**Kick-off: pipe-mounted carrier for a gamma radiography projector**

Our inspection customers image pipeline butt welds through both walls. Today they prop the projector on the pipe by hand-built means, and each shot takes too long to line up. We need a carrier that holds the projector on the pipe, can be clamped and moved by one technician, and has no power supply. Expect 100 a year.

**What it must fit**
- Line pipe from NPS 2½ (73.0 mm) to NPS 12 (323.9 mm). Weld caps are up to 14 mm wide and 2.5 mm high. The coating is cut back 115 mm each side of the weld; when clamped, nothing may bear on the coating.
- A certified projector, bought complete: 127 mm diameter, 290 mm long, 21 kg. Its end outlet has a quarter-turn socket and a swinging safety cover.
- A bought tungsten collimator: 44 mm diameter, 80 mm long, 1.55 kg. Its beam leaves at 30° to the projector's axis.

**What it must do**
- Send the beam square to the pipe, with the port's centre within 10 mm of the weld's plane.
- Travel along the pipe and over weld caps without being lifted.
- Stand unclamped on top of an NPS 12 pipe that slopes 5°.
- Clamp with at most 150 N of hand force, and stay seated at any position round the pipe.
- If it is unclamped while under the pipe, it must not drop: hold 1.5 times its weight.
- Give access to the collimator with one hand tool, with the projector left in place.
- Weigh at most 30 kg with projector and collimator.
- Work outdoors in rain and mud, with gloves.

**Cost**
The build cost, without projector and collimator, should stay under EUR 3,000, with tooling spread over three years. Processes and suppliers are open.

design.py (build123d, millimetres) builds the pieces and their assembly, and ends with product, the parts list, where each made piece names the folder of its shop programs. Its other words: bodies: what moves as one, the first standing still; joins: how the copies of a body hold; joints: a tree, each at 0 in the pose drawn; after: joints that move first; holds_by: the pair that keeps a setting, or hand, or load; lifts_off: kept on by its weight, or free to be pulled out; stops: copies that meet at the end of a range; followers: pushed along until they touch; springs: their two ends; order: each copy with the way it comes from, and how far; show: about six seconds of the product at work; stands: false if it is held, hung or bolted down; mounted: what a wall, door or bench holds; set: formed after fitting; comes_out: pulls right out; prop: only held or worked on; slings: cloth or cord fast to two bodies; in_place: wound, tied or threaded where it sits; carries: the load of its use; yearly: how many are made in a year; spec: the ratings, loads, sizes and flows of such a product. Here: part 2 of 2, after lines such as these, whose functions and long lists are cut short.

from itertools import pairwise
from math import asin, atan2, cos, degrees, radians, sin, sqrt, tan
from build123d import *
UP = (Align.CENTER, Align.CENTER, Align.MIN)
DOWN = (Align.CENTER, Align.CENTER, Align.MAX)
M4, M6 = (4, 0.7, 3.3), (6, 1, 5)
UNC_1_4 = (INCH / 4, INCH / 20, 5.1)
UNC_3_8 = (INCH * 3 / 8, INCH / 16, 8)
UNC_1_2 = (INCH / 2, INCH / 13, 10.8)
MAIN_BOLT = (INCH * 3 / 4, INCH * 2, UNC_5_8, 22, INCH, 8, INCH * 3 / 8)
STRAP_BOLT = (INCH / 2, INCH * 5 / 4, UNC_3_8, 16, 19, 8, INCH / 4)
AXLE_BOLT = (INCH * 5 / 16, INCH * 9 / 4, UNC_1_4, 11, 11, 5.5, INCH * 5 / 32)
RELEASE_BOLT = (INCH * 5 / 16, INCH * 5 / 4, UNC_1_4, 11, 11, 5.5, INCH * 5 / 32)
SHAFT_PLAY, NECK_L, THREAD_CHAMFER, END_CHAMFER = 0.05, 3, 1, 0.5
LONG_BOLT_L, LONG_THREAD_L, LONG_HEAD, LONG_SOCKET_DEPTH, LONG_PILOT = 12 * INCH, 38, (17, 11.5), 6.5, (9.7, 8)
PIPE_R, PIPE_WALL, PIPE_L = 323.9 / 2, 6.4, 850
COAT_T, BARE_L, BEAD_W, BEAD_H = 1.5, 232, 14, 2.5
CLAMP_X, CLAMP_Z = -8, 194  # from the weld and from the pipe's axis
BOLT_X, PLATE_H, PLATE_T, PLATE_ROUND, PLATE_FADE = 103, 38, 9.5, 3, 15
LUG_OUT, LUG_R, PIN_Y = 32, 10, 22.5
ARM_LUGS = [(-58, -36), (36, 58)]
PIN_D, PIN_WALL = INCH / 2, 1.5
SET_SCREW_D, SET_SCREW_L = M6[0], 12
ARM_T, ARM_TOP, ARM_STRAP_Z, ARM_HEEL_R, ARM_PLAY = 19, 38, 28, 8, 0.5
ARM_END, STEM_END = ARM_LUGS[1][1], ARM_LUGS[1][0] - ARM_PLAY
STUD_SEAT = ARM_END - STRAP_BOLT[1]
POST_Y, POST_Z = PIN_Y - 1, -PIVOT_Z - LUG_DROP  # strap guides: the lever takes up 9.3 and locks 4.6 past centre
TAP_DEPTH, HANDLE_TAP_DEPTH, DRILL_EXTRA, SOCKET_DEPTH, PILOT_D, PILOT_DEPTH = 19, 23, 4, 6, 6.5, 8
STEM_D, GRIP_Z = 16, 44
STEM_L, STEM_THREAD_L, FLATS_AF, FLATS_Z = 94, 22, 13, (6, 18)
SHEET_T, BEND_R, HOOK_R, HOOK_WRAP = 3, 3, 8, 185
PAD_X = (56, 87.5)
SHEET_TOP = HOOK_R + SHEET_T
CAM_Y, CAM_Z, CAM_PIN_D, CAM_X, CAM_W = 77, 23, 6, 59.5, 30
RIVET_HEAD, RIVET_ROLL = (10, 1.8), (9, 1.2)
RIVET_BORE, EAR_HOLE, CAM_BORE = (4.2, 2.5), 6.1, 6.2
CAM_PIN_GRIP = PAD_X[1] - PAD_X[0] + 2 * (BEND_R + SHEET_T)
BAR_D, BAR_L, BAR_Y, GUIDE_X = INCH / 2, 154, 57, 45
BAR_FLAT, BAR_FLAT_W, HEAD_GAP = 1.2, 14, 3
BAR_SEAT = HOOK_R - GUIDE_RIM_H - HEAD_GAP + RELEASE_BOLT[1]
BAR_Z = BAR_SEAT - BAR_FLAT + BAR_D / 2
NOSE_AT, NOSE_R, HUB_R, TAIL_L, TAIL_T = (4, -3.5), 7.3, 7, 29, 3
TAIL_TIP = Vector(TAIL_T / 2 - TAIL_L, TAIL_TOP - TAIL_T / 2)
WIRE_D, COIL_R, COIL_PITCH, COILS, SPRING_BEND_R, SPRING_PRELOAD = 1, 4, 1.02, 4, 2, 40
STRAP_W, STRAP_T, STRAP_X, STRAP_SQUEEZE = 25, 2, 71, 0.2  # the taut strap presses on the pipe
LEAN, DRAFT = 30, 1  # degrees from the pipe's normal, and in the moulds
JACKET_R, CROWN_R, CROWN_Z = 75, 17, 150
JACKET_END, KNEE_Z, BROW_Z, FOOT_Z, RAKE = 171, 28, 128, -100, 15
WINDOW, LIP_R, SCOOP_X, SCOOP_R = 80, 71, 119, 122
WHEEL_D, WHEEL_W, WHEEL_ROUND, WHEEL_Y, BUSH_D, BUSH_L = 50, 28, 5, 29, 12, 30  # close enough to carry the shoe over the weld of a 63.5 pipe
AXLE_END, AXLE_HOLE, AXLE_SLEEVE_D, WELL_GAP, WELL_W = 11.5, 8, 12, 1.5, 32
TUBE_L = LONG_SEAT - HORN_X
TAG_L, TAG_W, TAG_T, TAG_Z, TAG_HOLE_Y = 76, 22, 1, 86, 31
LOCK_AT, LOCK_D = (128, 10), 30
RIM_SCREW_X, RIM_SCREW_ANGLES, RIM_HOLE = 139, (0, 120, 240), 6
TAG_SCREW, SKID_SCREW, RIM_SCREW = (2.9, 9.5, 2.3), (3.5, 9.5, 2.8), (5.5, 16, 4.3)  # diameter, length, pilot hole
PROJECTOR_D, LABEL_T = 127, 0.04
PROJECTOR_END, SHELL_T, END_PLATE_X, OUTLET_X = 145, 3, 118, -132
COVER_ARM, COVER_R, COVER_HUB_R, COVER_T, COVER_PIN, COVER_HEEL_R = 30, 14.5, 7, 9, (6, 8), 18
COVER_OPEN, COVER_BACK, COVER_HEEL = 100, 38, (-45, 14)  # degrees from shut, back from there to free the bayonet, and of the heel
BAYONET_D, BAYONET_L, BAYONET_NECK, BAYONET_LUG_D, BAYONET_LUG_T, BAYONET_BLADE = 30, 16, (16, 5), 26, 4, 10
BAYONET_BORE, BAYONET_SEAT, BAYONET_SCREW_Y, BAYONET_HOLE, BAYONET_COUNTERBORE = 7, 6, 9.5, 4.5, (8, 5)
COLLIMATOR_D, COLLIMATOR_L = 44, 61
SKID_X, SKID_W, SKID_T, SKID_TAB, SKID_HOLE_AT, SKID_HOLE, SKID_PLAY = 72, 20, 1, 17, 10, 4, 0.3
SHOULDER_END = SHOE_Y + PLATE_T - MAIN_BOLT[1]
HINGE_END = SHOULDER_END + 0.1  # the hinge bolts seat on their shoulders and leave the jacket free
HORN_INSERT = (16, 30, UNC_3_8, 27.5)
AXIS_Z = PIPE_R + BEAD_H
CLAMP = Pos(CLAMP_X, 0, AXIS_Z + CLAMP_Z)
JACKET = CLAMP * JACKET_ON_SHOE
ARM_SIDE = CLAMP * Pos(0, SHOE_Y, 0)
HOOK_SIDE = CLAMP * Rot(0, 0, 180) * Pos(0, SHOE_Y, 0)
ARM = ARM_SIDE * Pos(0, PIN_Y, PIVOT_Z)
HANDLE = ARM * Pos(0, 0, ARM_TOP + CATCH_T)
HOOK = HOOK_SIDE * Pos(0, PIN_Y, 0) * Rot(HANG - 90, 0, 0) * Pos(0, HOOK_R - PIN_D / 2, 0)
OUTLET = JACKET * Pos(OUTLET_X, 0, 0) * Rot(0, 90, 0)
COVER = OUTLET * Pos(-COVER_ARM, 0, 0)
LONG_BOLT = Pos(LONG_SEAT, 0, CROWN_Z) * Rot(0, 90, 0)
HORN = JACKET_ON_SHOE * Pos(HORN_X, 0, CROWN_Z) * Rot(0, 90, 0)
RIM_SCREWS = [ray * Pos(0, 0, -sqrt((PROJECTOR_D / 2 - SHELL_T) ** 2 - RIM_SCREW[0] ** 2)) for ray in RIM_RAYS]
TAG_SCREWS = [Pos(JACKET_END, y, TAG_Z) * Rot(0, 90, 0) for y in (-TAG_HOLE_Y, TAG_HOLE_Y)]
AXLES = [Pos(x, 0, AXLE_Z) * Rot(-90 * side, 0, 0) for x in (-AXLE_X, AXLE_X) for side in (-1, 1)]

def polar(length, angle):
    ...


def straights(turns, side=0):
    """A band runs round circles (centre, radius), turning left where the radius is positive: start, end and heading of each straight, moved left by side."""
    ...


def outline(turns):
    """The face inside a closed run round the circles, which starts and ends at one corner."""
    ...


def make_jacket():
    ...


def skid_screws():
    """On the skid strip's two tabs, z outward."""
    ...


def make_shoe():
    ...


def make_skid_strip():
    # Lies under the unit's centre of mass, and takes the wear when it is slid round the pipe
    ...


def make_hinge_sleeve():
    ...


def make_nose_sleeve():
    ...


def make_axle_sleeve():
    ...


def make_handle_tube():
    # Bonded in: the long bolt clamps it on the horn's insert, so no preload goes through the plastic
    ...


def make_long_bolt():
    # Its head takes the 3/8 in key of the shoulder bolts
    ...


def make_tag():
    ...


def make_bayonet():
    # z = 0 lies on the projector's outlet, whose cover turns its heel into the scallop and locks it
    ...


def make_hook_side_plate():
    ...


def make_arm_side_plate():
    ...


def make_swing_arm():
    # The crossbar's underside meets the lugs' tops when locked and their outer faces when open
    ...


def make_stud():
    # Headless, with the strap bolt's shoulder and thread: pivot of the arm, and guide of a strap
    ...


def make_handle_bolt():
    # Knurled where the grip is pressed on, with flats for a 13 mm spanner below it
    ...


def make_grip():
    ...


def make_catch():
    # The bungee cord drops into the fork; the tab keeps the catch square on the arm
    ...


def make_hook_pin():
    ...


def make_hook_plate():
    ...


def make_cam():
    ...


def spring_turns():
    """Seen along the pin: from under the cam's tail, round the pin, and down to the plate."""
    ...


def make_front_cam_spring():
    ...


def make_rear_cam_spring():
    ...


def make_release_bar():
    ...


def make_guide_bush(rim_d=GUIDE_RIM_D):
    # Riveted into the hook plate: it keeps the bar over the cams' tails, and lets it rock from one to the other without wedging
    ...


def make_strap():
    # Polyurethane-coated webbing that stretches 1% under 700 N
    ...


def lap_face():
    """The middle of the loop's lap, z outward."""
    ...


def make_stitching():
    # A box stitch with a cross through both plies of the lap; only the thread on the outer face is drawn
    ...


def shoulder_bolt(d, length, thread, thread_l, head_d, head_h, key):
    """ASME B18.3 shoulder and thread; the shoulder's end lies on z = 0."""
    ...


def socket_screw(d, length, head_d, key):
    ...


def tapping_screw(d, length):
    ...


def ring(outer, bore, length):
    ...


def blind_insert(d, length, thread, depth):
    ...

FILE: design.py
def make_cam_pin():
    # Semi-tubular rivet, as set: only its hollow tip is rolled over, so the shank stays true in the cam
    with BuildPart() as rivet:
        Cylinder(RIVET_HEAD[0] / 2, RIVET_HEAD[1], align=UP)
        with Locations((0, 0, -CAM_PIN_GRIP)):
            Cylinder(RIVET_ROLL[0] / 2, RIVET_ROLL[1], align=DOWN)
        fillet([rivet.edges().group_by(Axis.Z)[end][0] for end in (0, -1)], 1)
        Cylinder(CAM_PIN_D / 2, CAM_PIN_GRIP, align=DOWN)
        with Locations((0, 0, -CAM_PIN_GRIP - RIVET_ROLL[1])):
            Cylinder(RIVET_BORE[0] / 2, RIVET_BORE[1], align=UP, mode=Mode.SUBTRACT)
    return rivet.part

def make_set_screw():
    with BuildPart() as screw:
        Cylinder(SET_SCREW_D / 2, SET_SCREW_L, align=DOWN)
        chamfer(screw.edges().group_by(Axis.Z)[0], 0.6)
        with BuildSketch():
            RegularPolygon(1.5, 6, major_radius=False)
        extrude(amount=-3.5, mode=Mode.SUBTRACT)
    return screw.part


def make_wheel():
    with BuildPart() as wheel:
        Cylinder(WHEEL_D / 2, WHEEL_W)
        fillet(wheel.edges().filter_by(GeomType.CIRCLE), WHEEL_ROUND)
        Hole(BUSH_D / 2)
    return wheel.part


def make_projector():
    # A sealed, certified unit: only its outside is drawn
    neck_d, neck_l = BAYONET_NECK
    with BuildPart() as projector:
        Cylinder(PROJECTOR_D / 2, 2 * PROJECTOR_END, rotation=(0, 90, 0))
        Cylinder(PROJECTOR_D / 2 + LABEL_T, 2 * WINDOW - 10, rotation=(0, 90, 0))  # its wrap-round label
        with Locations(*[Rot(0, way, 0) * Pos(0, 0, END_PLATE_X) for way in (-90, 90)]):
            Cylinder(PROJECTOR_D / 2 - SHELL_T, PROJECTOR_END, align=UP, mode=Mode.SUBTRACT)
            Cylinder(22, -OUTLET_X - END_PLATE_X, align=UP)  # outlet and lock housing
        with Locations(Pos(OUTLET_X, 0, COVER_ARM) * Rot(0, 90, 0)):  # bearing of the outlet cover
            Cylinder(COVER_HUB_R, -OUTLET_X - END_PLATE_X, align=UP)
            Cylinder(COVER_PIN[0] / 2 + SHAFT_PLAY, COVER_PIN[1] + 1, align=UP, mode=Mode.SUBTRACT)
        with Locations(Pos(LOCK_AT[0], 0, LOCK_AT[1]) * Rot(-90, 0, 0)):  # plunger lock
            Cylinder(LOCK_D / 2 - 5, JACKET_R, align=UP, mode=Mode.SUBTRACT)
            Cylinder(LOCK_D / 2 - 6, PROJECTOR_D / 2 - 4, align=UP)
        with Locations(Pos(OUTLET_X, 0, 0) * Rot(0, 90, 0)):  # bayonet socket
            Cylinder(neck_d / 2 + 0.2, neck_l, align=UP, mode=Mode.SUBTRACT)
            Box(BAYONET_BLADE + 0.4, BAYONET_LUG_D + 0.4, neck_l, align=UP, mode=Mode.SUBTRACT)
            with Locations((0, 0, neck_l - 0.1)):
                Cylinder(BAYONET_LUG_D / 2 + 0.5, BAYONET_LUG_T + 0.5, align=UP, mode=Mode.SUBTRACT)
                with PolarLocations(0, 2), Locations((BAYONET_BLADE / 2 + 0.1, -BAYONET_BLADE / 2 - 0.1)):  # stops of the quarter turn
                    Box(BAYONET_BLADE, BAYONET_BLADE, BAYONET_LUG_T + 0.5, align=(Align.MIN, Align.MAX, Align.MIN))
        with Locations(*RIM_SCREWS):
            Cylinder(RIM_HOLE / 2, 4 * SHELL_T, mode=Mode.SUBTRACT)
    return projector.part


def make_outlet_cover():
    # Part of the projector, turned open against the shell; x points from its pivot to the outlet
    with BuildPart() as cover:
        with BuildSketch():
            add(outline([(polar(COVER_HUB_R, COVER_OPEN + 180), 0), (polar(COVER_HUB_R, COVER_OPEN - 90), 0), (polar(COVER_ARM, COVER_OPEN), COVER_R), (polar(COVER_HUB_R, COVER_OPEN + 90), 0)]))
            with BuildLine():
                heel = CenterArc((0, 0), COVER_HEEL_R, COVER_HEEL[0], COVER_HEEL[1] - COVER_HEEL[0])
                Polyline(heel @ 1, (0, 0), heel @ 0)
            make_face()
            Circle(COVER_HUB_R)
        extrude(amount=-COVER_T)
        Cylinder(COVER_PIN[0] / 2, COVER_PIN[1], align=UP)
    return cover.part


def make_collimator():
    # Sintered tungsten from a qualified supplier; its end lies parallel to the pipe, with the beam port in it
    end = Pos(0, 0, -BAYONET_L - COLLIMATOR_L) * Rot(0, -LEAN, 0)
    with BuildPart() as collimator:
        with Locations((0, 0, BAYONET_SEAT - BAYONET_L)):
            Cylinder(COLLIMATOR_D / 2, 2 * COLLIMATOR_L, align=DOWN)
        split(bisect_by=Plane(end))
        with Locations((0, 0, -BAYONET_L)):
            Cylinder(BAYONET_D / 2 + 0.05, BAYONET_SEAT, align=UP, mode=Mode.SUBTRACT)
            Cylinder(BAYONET_BORE / 2, COLLIMATOR_L - 12, align=DOWN, mode=Mode.SUBTRACT)
            with Locations((0, -BAYONET_SCREW_Y), (0, BAYONET_SCREW_Y)):
                Cylinder(M4[0] / 2, 12, align=DOWN, mode=Mode.SUBTRACT)
        with BuildSketch(Plane(end)), Locations((9, 0)):
            SlotOverall(22, 8, 90)
        extrude(amount=18, mode=Mode.SUBTRACT)
    return collimator.part


def make_pipe():
    with BuildPart() as pipe:
        with BuildSketch():
            with BuildLine():
                Polyline((0, PIPE_R - PIPE_WALL), (PIPE_L / 2, PIPE_R - PIPE_WALL), (PIPE_L / 2, PIPE_R + COAT_T), (BARE_L / 2, PIPE_R + COAT_T), (BARE_L / 2, PIPE_R), (BEAD_W / 2, PIPE_R))
                TangentArc((0, PIPE_R + BEAD_H), (BEAD_W / 2, PIPE_R), tangent=(1, 0))
                mirror(about=Plane.YZ)
            make_face()
        revolve(axis=Axis.X)
    return pipe.part


if __name__ == "__main__":
    along = [Rot(0, 90, 0), Rot(0, -90, 0)]
    across = [Rot(90, 0, 0), Rot(-90, 0, 0)]
    on_pin = HOOK * Pos(0, CAM_Y, CAM_Z)
    coil_x = PAD_X[0] - BEND_R + (COILS + 0.5) * COIL_PITCH + WIRE_D / 2
    main_bolt, strap_bolt, axle_bolt, release_bolt = (shoulder_bolt(*sizes) for sizes in (MAIN_BOLT, STRAP_BOLT, AXLE_BOLT, RELEASE_BOLT))
    stud, cam, cam_pin, strap, wheel, bush = make_stud(), make_cam(), make_cam_pin(), make_strap(), make_wheel(), ring(BUSH_D, AXLE_HOLE, BUSH_L)
    rim_screw, tag_screw, skid_screw, bayonet_screw = tapping_screw(*RIM_SCREW[:2]), tapping_screw(*TAG_SCREW[:2]), tapping_screw(*SKID_SCREW[:2]), socket_screw(M4[0], 20, 7, 3)
    assembly = Compound(children=[
        Pos(0, 0, AXIS_Z) * make_pipe(),  # Pipe-1
        CLAMP * make_shoe(),  # Shoe-1
        CLAMP * Pos(BOLT_X, 0, 0) * across[0] * make_hinge_sleeve(),  # Hinge sleeve-1
        CLAMP * Pos(-BOLT_X, 0, 0) * across[0] * make_nose_sleeve(),  # Nose sleeve-1
        CLAMP * HORN * blind_insert(*HORN_INSERT),  # Horn insert-1
        CLAMP * Pos(SKID_X, 0, 0) * make_skid_strip(),  # Skid strip-1

        *[CLAMP * Pos(SKID_X, 0, 0) * place * skid_screw for place in skid_screws()],  # Skid screw
        JACKET * make_jacket(),  # Jacket-1
        JACKET * LONG_BOLT * Pos(0, 0, -TUBE_L) * make_handle_tube(),  # Handle tube-1
        *[JACKET * axle * make_axle_sleeve() for axle in AXLES[::2]],  # Axle sleeve
        JACKET * make_projector(),  # Projector-1
        COVER * make_outlet_cover(),  # Outlet cover-1
        *[JACKET * place * rim_screw for place in RIM_SCREWS],  # Projector screw
        OUTLET * make_bayonet(),  # Bayonet-1
        OUTLET * make_collimator(),  # Collimator-1
        *[OUTLET * Pos(0, y, -BAYONET_COUNTERBORE[1]) * bayonet_screw for y in (-BAYONET_SCREW_Y, BAYONET_SCREW_Y)],  # Bayonet screw
        JACKET * Pos(JACKET_END - TAG_T, 0, TAG_Z) * along[0] * make_tag(),  # Tag-1
        *[JACKET * place * tag_screw for place in TAG_SCREWS],  # Tag screw
        *[JACKET * axle * Pos(0, 0, WHEEL_Y) * wheel for axle in AXLES],  # Wheel
        *[JACKET * axle * Pos(0, 0, WHEEL_Y - BUSH_L / 2) * bush for axle in AXLES],  # Wheel bush
        *[JACKET * axle * Pos(0, 0, AXLE_END) * axle_bolt for axle in AXLES],  # Axle bolt
        JACKET * LONG_BOLT * make_long_bolt(),  # Long bolt-1
        HOOK_SIDE * make_hook_side_plate(),  # Hook side plate-1
        ARM_SIDE * make_arm_side_plate(),  # Arm side plate-1
        *[CLAMP * Pos(x, 0, 0) * way * Pos(0, 0, end) * main_bolt for x, end in ((-BOLT_X, SHOULDER_END), (BOLT_X, HINGE_END)) for way in across],  # Shoulder bolt
        HOOK_SIDE * Pos(0, PIN_Y, 0) * along[0] * make_hook_pin(),  # Hook pin-1
        HOOK_SIDE * Pos(0, PIN_Y - PIN_D / 2 - SET_SCREW_L, 0) * across[0] * make_set_screw(),  # Set screw-1
        ARM * make_swing_arm(),  # Swing arm-1
        *[ARM * way * Pos(0, 0, STUD_SEAT) * stud for way in along],  # Stud
        *[ARM_SIDE * Pos(0, POST_Y, POST_Z) * way * Pos(0, 0, ARM_END) * stud for way in along],  # Stud
        *[ARM * Pos(0, 0, ARM_STRAP_Z) * way * Pos(0, 0, ARM_END) * strap_bolt for way in along],  # Strap bolt
        ARM * Pos(0, 0, ARM_TOP) * make_catch(),  # Bungee catch-1
        HANDLE * make_handle_bolt(),  # Handle bolt-1
        HANDLE * Pos(0, 0, GRIP_Z) * make_grip(),  # Grip-1
        HOOK * make_hook_plate(),  # Hook plate-1
        *[on_pin * Pos(way * (CAM_X + CAM_W / 2), 0, 0) * cam for way in (1, -1)],  # Cam
        *[on_pin * way * Pos(0, 0, PAD_X[1] + BEND_R + SHEET_T) * cam_pin for way in along],  # Cam pin
        on_pin * Plane.YZ.offset(coil_x).location * make_front_cam_spring(),  # Front cam spring-1
        on_pin * Plane.YZ.offset(-coil_x).location * make_rear_cam_spring(),  # Rear cam spring-1
        *[HOOK * Pos(x, BAR_Y, SHEET_TOP) * make_guide_bush() for x in (GUIDE_X, -GUIDE_X)],  # Guide bush
        HOOK * Pos(0, BAR_Y, BAR_Z) * make_release_bar(),  # Release bar-1
        *[HOOK * Pos(x, BAR_Y, BAR_SEAT) * Rot(180, 0, 0) * release_bolt for x in (GUIDE_X, -GUIDE_X)],  # Release bolt
        *[Pos(CLAMP_X + x, 0, 0) * strap for x in (STRAP_X, -STRAP_X)],  # Strap
        *[Pos(CLAMP_X + x, 0, 0) * lap_face() * make_stitching() for x in (STRAP_X, -STRAP_X)],  # Stitching
    ])


def made(folder, material, finish, *threads, **more):
    return {"folder": folder, "material": material, "finish": finish, **({"threads": list(threads)} if threads else {}), **more}


def thread(size, start, end, male=False):
    return {"male": male, "d": size[0], "pitch": size[1], "from": list(start), "to": list(end)}


def bolt(name, sizes):
    return {"bought": f"{name}, A2-70, with locking patch", "material": STAINLESS, "finish": STEEL, "threads": [thread(sizes[2], (0, 0, -NECK_L), (0, 0, -sizes[3]), True)]}


def copies(piece, *numbers):
    return [f"{piece}-{n}" for n in numbers or (1,)]


def at(frame, x=0, y=0, z=0):
    return list((frame * Pos(x, y, z)).position)


def toward(frame, x=0, y=0, z=0):
    return list((frame * Pos(x, y, z)).position - frame.position)


STAINLESS, FREE_STAINLESS, ALUMINIUM = "stainless steel 304", "stainless steel 303", "aluminium 6061-T6"
STRONG_STAINLESS = "stainless steel 420"  # bar bought tempered, yield 450 MPa
HARD_STAINLESS = "stainless steel 304"  # quarter-hard sheet, yield 515 MPa
POLYURETHANE = "foam"  # moulded to 0.7 g/cm3
PROJECTOR = "certified gamma radiography projector, 127 mm body, with its outlet cover, without its jacket"
WHEEL = "polyurethane wheel 50 x 28 with nylon centre and bronze bush, bore 8"
RED, STEEL = "#a00c10 anodised", "stainless steel"

LEVER = copies("Swing arm") + copies("Stud", 1, 2) + copies("Strap bolt", 1, 2) + copies("Bungee catch") + copies("Handle bolt") + copies("Grip")
JACKET_INSERTS = copies("Axle sleeve", 1, 2)
SHOE_INSERTS = ["Hinge sleeve-1", "Nose sleeve-1", "Horn insert-1"]
CARRIED = (copies("Jacket") + JACKET_INSERTS + copies("Handle tube") + copies("Projector") + copies("Projector screw", *range(1, 7)) + copies("Bayonet") + copies("Collimator") + copies("Bayonet screw", 1, 2)
           + copies("Tag") + copies("Tag screw", 1, 2) + copies("Axle bolt", 1, 2, 3, 4))
SPRINGS = {1: "Front cam spring-1", 2: "Rear cam spring-1"}
RIVETED = copies("Cam pin", 1, 2) + copies("Guide bush", 1, 2)
SIDES = {1: 1, 2: -1}
UNSCREW, SHOE_OPEN, STRAP_PULL = 360 * 215, 61.5, 500
HOOK_IN, HOOK_OUT = -5, 140.5  # down on the straps where they lie on the pipe, and up against the jacket
# A cam lifts until its tail lies on the plate, and so stops the release bar
CAM_LIFT = degrees(atan2(TAIL_TIP.Y, -TAIL_TIP.X) + asin((CAM_Z - SHEET_TOP - TAIL_T / 2) / TAIL_TIP.length))
BAR_PUSH = round(BAR_Z - CAM_Z - (BAR_Z - CAM_Z - (CAM_Y - BAR_Y) * sin(radians(CAM_LIFT))) / cos(radians(CAM_LIFT)) - 0.05, 1)
(FINGER, _, _), (_, FOOT, _) = straights(spring_turns())
ALONG_AXLE = {n: toward(JACKET * axle, z=1) for n, axle in enumerate(AXLES, 1)}
OUTWARD, REARWARD = toward(HOOK, z=1), toward(JACKET, x=1)


def put(what, way, travel, **more):
    return {"put": [what] if isinstance(what, str) else what, "from": way, "travel": travel, **more}


product = {
    "name": "Pipe-mounted carrier for a radiography projector",
    "yearly": 100,
    "pieces": {
        "Jacket": made("jacket", POLYURETHANE, "#e0b91f plastic"),
        "Shoe": made("shoe", POLYURETHANE, "black plastic"),
        "Hinge sleeve": made("hinge_sleeve", ALUMINIUM, "aluminium"),
        "Nose sleeve": made("nose_sleeve", ALUMINIUM, "aluminium"),
        "Axle sleeve": made("axle_sleeve", ALUMINIUM, "aluminium", thread(UNC_1_4, (0, 0, AXLE_END), (0, 0, -AXLE_END))),
        "Handle tube": made("handle_tube", STAINLESS, STEEL),
        "Long bolt": made("long_bolt", STAINLESS, STEEL, thread(UNC_3_8, (0, 0, LONG_THREAD_L - LONG_BOLT_L), (0, 0, -LONG_BOLT_L), True)),
        "Skid strip": made("skid_strip", STAINLESS, STEEL),
        "Tag": made("tag", STAINLESS, STEEL),
        "Bayonet": made("bayonet", FREE_STAINLESS, STEEL),
        "Hook side plate": made("hook_side_plate", ALUMINIUM, RED),
        "Arm side plate": made("arm_side_plate", ALUMINIUM, RED, *[thread(UNC_3_8, (a, POST_Y, POST_Z), (b, POST_Y, POST_Z)) for a, b in ARM_LUGS]),
        "Swing arm": made("swing_arm", ALUMINIUM, RED, thread(UNC_1_2, (0, 0, ARM_TOP), (0, 0, ARM_TOP - HANDLE_TAP_DEPTH)),
                          *[thread(UNC_3_8, (way * x, 0, z), (way * (x - TAP_DEPTH), 0, z)) for way in (1, -1) for x, z in ((STUD_SEAT, 0), (ARM_END, ARM_STRAP_Z))]),
        "Stud": made("stud", STRONG_STAINLESS, STEEL, thread(UNC_3_8, (0, 0, -NECK_L), (0, 0, -STRAP_BOLT[3]), True)),
        "Handle bolt": made("handle_bolt", STRONG_STAINLESS, STEEL, thread(UNC_1_2, (0, 0, -NECK_L), (0, 0, -STEM_THREAD_L), True)),
        "Grip": made("grip", "acetal (POM)", "black plastic"),
        "Bungee catch": made("bungee_catch", STAINLESS, STEEL),
        "Hook pin": made("hook_pin", STAINLESS, STEEL),
        "Hook plate": made("hook_plate", HARD_STAINLESS, STEEL),
        "Cam": made("cam", "aluminium 7075-T6", "#8a735a anodised"),
        "Front cam spring": made("front_cam_spring", "stainless spring steel 301", STEEL, flexible=True),
        "Rear cam spring": made("rear_cam_spring", "stainless spring steel 301", STEEL, flexible=True),
        "Guide bush": made("guide_bush", "nickel silver", "nickel", set=True),
        "Release bar": made("release_bar", FREE_STAINLESS, STEEL),
        "Strap": made("strap", "fabric", "#26261c fabric"),  # polyester webbing in polyurethane
        "Stitching": {"bought": "bonded polyester sewing thread, Tex 210", "material": "fabric", "finish": "#26261c fabric"},
        "Pipe": {"bought": "line pipe NPS 12, coated, with a butt weld", "material": "mild steel S235", "finish": "white paint", "prop": True},
        "Projector": {"bought": PROJECTOR, "material": STAINLESS, "finish": "#cfc01e paint", "grams": 21000},
        "Outlet cover": {"bought": PROJECTOR, "material": STAINLESS, "finish": STEEL},
        "Collimator": {"bought": "tungsten collimator, 44 mm", "material": "tungsten", "finish": "#56626e paint", "grams": 1550,
                       "threads": [thread(M4, (0, y, -BAYONET_L), (0, y, -BAYONET_L - 12)) for y in (-BAYONET_SCREW_Y, BAYONET_SCREW_Y)]},
        "Wheel": {"bought": WHEEL, "material": "PA6", "finish": "black rubber"},
        "Wheel bush": {"bought": WHEEL, "material": "sintered bronze", "finish": "bronze"},
        "Shoulder bolt": bolt("low-head shoulder screw 3/4 x 2 in, 5/8-11 UNC", MAIN_BOLT),
        "Strap bolt": bolt("shoulder screw 1/2 x 1 1/4 in, 3/8-16 UNC", STRAP_BOLT),
        "Axle bolt": bolt("shoulder screw 5/16 x 2 1/4 in, 1/4-20 UNC", AXLE_BOLT),
        "Release bolt": bolt("shoulder screw 5/16 x 1 1/4 in, 1/4-20 UNC", RELEASE_BOLT),
        "Cam pin": {"bought": "semi-tubular rivet 6 x 47, A2", "material": STAINLESS, "finish": STEEL, "set": True},
        "Horn insert": {"bought": "blind knurled mould-in insert 3/8-16 UNC", "material": "brass C360", "finish": "brass", "threads": [thread(UNC_3_8, (0, 0, 0), (0, 0, -HORN_INSERT[3]))]},
        "Set screw": {"bought": "ISO4026 M6x12", "finish": STEEL},
        "Bayonet screw": {"bought": "ISO4762 M4x20", "finish": STEEL},
        "Projector screw": {"bought": "TAPPING 5.5x16", "finish": STEEL},
        "Skid screw": {"bought": "TAPPING 3.5x9.5", "finish": STEEL},
        "Tag screw": {"bought": "TAPPING 2.9x9.5", "finish": STEEL},
    },
    "stands": False,
    "mounted": ["Pipe-1"],
    "bodies": {
        "frame": ["Pipe-1", "Shoe-1"],
        "lever": LEVER,
        "hook": ["Hook plate-1", *RIVETED, *SPRINGS.values()],
        **{f"cam {n}": [f"Cam-{n}"] for n in SIDES},
        "release": ["Release bar-1", "Release bolt-1", "Release bolt-2"],
        "jacket": CARRIED,  # with the outlet cover turned back, the collimator comes off by a quarter turn
        "cover": ["Outlet cover-1"],
        "long bolt": ["Long bolt-1"],
        **{f"wheel {n}": [f"Wheel-{n}", f"Wheel bush-{n}"] for n in ALONG_AXLE},
    },
    "joins": [
        *[["Jacket-1", copy, "overmould"] for copy in JACKET_INSERTS], *[["Shoe-1", copy, "overmould"] for copy in SHOE_INSERTS],
        ["Handle tube-1", "Jacket-1", "glue"],
        ["Grip-1", "Handle bolt-1", "press"],
        ["Shoe-1", "Pipe-1", "rests"],  # it stands on top of the pipe by itself; elsewhere the straps hold it
        *[[f"Stitching-{n}", f"Strap-{n}", "sew"] for n in SIDES],  # closes each loop
        *[[copy, "Hook plate-1", "stake"] for copy in RIVETED],
        *[[f"Stud-{n}", "Swing arm-1" if n < 3 else "Arm side plate-1", "glue"] for n in (1, 2, 3, 4)],  # thread locker, which the handle bolt and the metric screws have too
    ],
    "joints": [
        # Past centre, the pull of the straps keeps the arm on its stop
        {"name": "lever", "type": "hinge", "on": "frame", "moves": "lever", "at": at(ARM), "axis": [-1, 0, 0], "range": [0, 90], "holds_by": ["Strap-1", "Strap bolt-1"]},
        # With the buckles released it lifts off; swung out, it stays loosely caught between pin and side plate. On smaller pipes it hangs up to 66 degrees in, which this pipe blocks
        {"name": "hook", "type": "hinge", "on": "frame", "moves": "hook", "at": at(HOOK_SIDE, y=PIN_Y), "axis": [-1, 0, 0], "range": [HOOK_IN, HOOK_OUT], "lifts_off": True, "after": {"lever": 90}},
        # The cams' springs bring it back; outward of that it floats as far as its bolts' heads. Its rocking is left out
        {"name": "release", "type": "slide", "on": "hook", "moves": "release", "at": at(HOOK, 0, BAR_Y, SHEET_TOP), "axis": toward(HOOK, z=-1), "range": [-HEAD_GAP, BAR_PUSH], "holds_by": "hand"},
        *[{"name": f"cam {n}", "type": "hinge", "on": "hook", "moves": f"cam {n}", "at": at(HOOK, side * STRAP_X, CAM_Y, CAM_Z), "axis": toward(HOOK, x=1), "range": [-8, CAM_LIFT]} for n, side in SIDES.items()],
        # It leaves its thread after 16 turns and is then pulled out of the carrying handle; that pull is counted as more turns
        {"name": "long bolt", "type": "screw", "on": "frame", "moves": "long bolt", "at": at(JACKET, z=CROWN_Z), "axis": REARWARD, "pitch": UNC_3_8[1], "range": [0, UNSCREW], "comes_out": True},
        # On the pipe the wheels stop it; off the pipe it opens further
        {"name": "shoe hinge", "type": "hinge", "on": "frame", "moves": "jacket", "at": at(CLAMP, BOLT_X), "axis": [0, 1, 0], "range": [0, SHOE_OPEN], "after": {"long bolt": UNSCREW}},
        # The projector's own detent keeps it open; with the collimator off it turns on until it is shut
        {"name": "cover", "type": "hinge", "on": "jacket", "moves": "cover", "at": at(COVER), "axis": toward(JACKET, x=-1), "range": [0, COVER_BACK],
         "after": {"long bolt": UNSCREW, "shoe hinge": 60}, "holds_by": ["Outlet cover-1", "Projector-1"]},
        *[{"name": f"wheel {n}", "type": "hinge", "on": "jacket", "moves": f"wheel {n}", "at": at(JACKET * axle, z=WHEEL_Y), "axis": [0, 1, 0]} for n, axle in enumerate(AXLES, 1)],
    ],
    "stops": [
        {"joint": "lever", "at": 0, "between": ["Swing arm-1", "Arm side plate-1"]},
        {"joint": "lever", "at": 90, "between": ["Swing arm-1", "Arm side plate-1"]},
        {"joint": "hook", "at": HOOK_OUT, "between": ["Release bar-1", "Jacket-1"]},
        {"joint": "release", "at": -HEAD_GAP, "between": ["Release bolt-1", "Guide bush-1"]},
        {"joint": "release", "at": BAR_PUSH, "between": ["Release bar-1", "Cam-1"]},
        *[{"joint": f"cam {n}", "at": CAM_LIFT, "between": [f"Cam-{n}", "Hook plate-1"]} for n in SIDES],
        {"joint": "shoe hinge", "at": 0, "between": ["Jacket-1", "Shoe-1"]},
        {"joint": "shoe hinge", "at": SHOE_OPEN, "between": ["Wheel-3", "Pipe-1"]},
        {"joint": "cover", "at": 0, "between": ["Outlet cover-1", "Projector-1"]},
    ],
    "followers": [{"joint": f"cam {n}", "between": [f"Cam-{n}", "Release bar-1"], "toward": -1} for n in SIDES],
    "springs": [{"copy": SPRINGS[n], "from": ["hook", at(HOOK, side * (PAD_X[0] - 2), CAM_Y + FOOT.X, CAM_Z + FOOT.Y)],
                 "to": [f"cam {n}", at(HOOK, side * (CAM_X + 4), CAM_Y + FINGER.X, CAM_Z + FINGER.Y)]} for n, side in SIDES.items()],
    "slings": [[f"Strap-{n}", "lever", "hook"] for n in SIDES],  # each runs round the pipe, and slips through its buckle while the cam is lifted
    "order": [
        put("Pipe-1", [0, 0, 1], 10),
        {"group": "carried", "steps": [
            {"put": JACKET_INSERTS}, {"put": ["Jacket-1"], "in_place": "poured"}, put("Handle tube-1", REARWARD, 330),
            *[step for n, way in ALONG_AXLE.items() for step in (put([f"Wheel-{n}", f"Wheel bush-{n}"], toward(JACKET, z=-1), 50), put(f"Axle bolt-{n}", way, 85))],
            put(["Projector-1", "Outlet cover-1"], REARWARD, 330),
            *[{"put": [f"Projector screw-{n}"], "path": [toward(JACKET * place, z=RIM_SCREW[1] + 0.5), toward(JACKET, x=place.position.X / 2)]} for n, place in enumerate(RIM_SCREWS, 1)],
            put("Tag-1", REARWARD, 10), put(copies("Tag screw", 1, 2), REARWARD, 15),
            {"group": "collimator", "steps": [{"put": ["Collimator-1"]}, put("Bayonet-1", REARWARD, 15), put(copies("Bayonet screw", 1, 2), REARWARD, 30)]},
            put("@collimator", toward(JACKET, x=-1), 60, turn={"at": at(OUTLET), "axis": REARWARD, "angle": 90}),  # with the outlet cover turned back
        ]},
        {"group": "arm side", "steps": [
            {"put": ["Arm side plate-1"]}, put("Swing arm-1", [0, 0, 1], 40),
            *[put(copies("Stud", n, n + 2), [side, 0, 0], 70) for n, side in SIDES.items()],
            *[put(f"Strap bolt-{n}", [side, 0, 0], 25) for n, side in SIDES.items()],
            put("Bungee catch-1", [0, 0, 1], 15),
            {"group": "handle", "steps": [{"put": ["Handle bolt-1"]}, put("Grip-1", [0, 0, 1], 60)]}, put("@handle", [0, 0, 1], 35),
        ]},
        {"group": "hook side", "steps": [{"put": ["Hook side plate-1"]}, put("Hook pin-1", [1, 0, 0], 220), put("Set screw-1", [0, 1, 0], 25)]},
        {"group": "buckles", "steps": [
            {"put": ["Hook plate-1"]}, put(copies("Guide bush", 1, 2), OUTWARD, 10), put(list(SPRINGS.values()), OUTWARD, 30), put(copies("Cam", 1, 2), OUTWARD, 30),
            *[put(f"Cam pin-{n}", toward(HOOK, x=side), 60) for n, side in SIDES.items()],
            put("Release bar-1", OUTWARD, 20), put(copies("Release bolt", 1, 2), toward(HOOK, z=-1), 50),
        ]},
        {"group": "unit", "steps": [
            {"put": SHOE_INSERTS}, {"put": ["Shoe-1"], "in_place": "poured"},
            put("Skid strip-1", [0, 0, -1], 25), *[put(f"Skid screw-{n}", toward(place, z=1), 15) for n, place in enumerate(skid_screws(), 1)],
            put("@carried", REARWARD, 120), put("@arm side", [0, 1, 0], 30), put("@hook side", [0, -1, 0], 30),
            put(copies("Shoulder bolt", 1, 3), [0, -1, 0], 80), put(copies("Shoulder bolt", 2, 4), [0, 1, 0], 80),
            put("Long bolt-1", REARWARD, 360),
        ]},
        put("@unit", [0, 0, 1], 40),
        put("@buckles", [0, 0, 1], 40),
        {"put": copies("Strap", 1, 2), "in_place": "threaded"},
        {"put": copies("Stitching", 1, 2), "in_place": "threaded"},  # sewn flat beforehand, and the loops slipped over their bolts
    ],

    "show": [
        {"move": {"lever": 90}, "seconds": 1}, {"move": {"release": BAR_PUSH}, "seconds": 0.5}, {"move": {"release": 0}, "seconds": 0.5}, {"move": {"lever": 0}, "seconds": 1},
        {"move": {"long bolt": UNSCREW}, "seconds": 0.6}, {"move": {"shoe hinge": 60}, "seconds": 1}, {"move": {"shoe hinge": 0}, "seconds": 1}, {"move": {"long bolt": 0}, "seconds": 0.6},
    ],
    "carries": [{"on": ["Projector-1"], "newtons": 290}],
    "spec": {"loads": [{"on": "Release bar-1", "newtons": 250, "way": toward(HOOK, z=-1)}, {"on": "Grip-1", "newtons": 250, "way": [0, -1, 0]}, {"on": "Hook plate-1", "newtons": 2 * STRAP_PULL, "way": toward(HOOK, y=1)},
                       *[{"on": f"Strap bolt-{n}", "newtons": STRAP_PULL, "way": [0, -0.2, -1]} for n in SIDES]]},
}
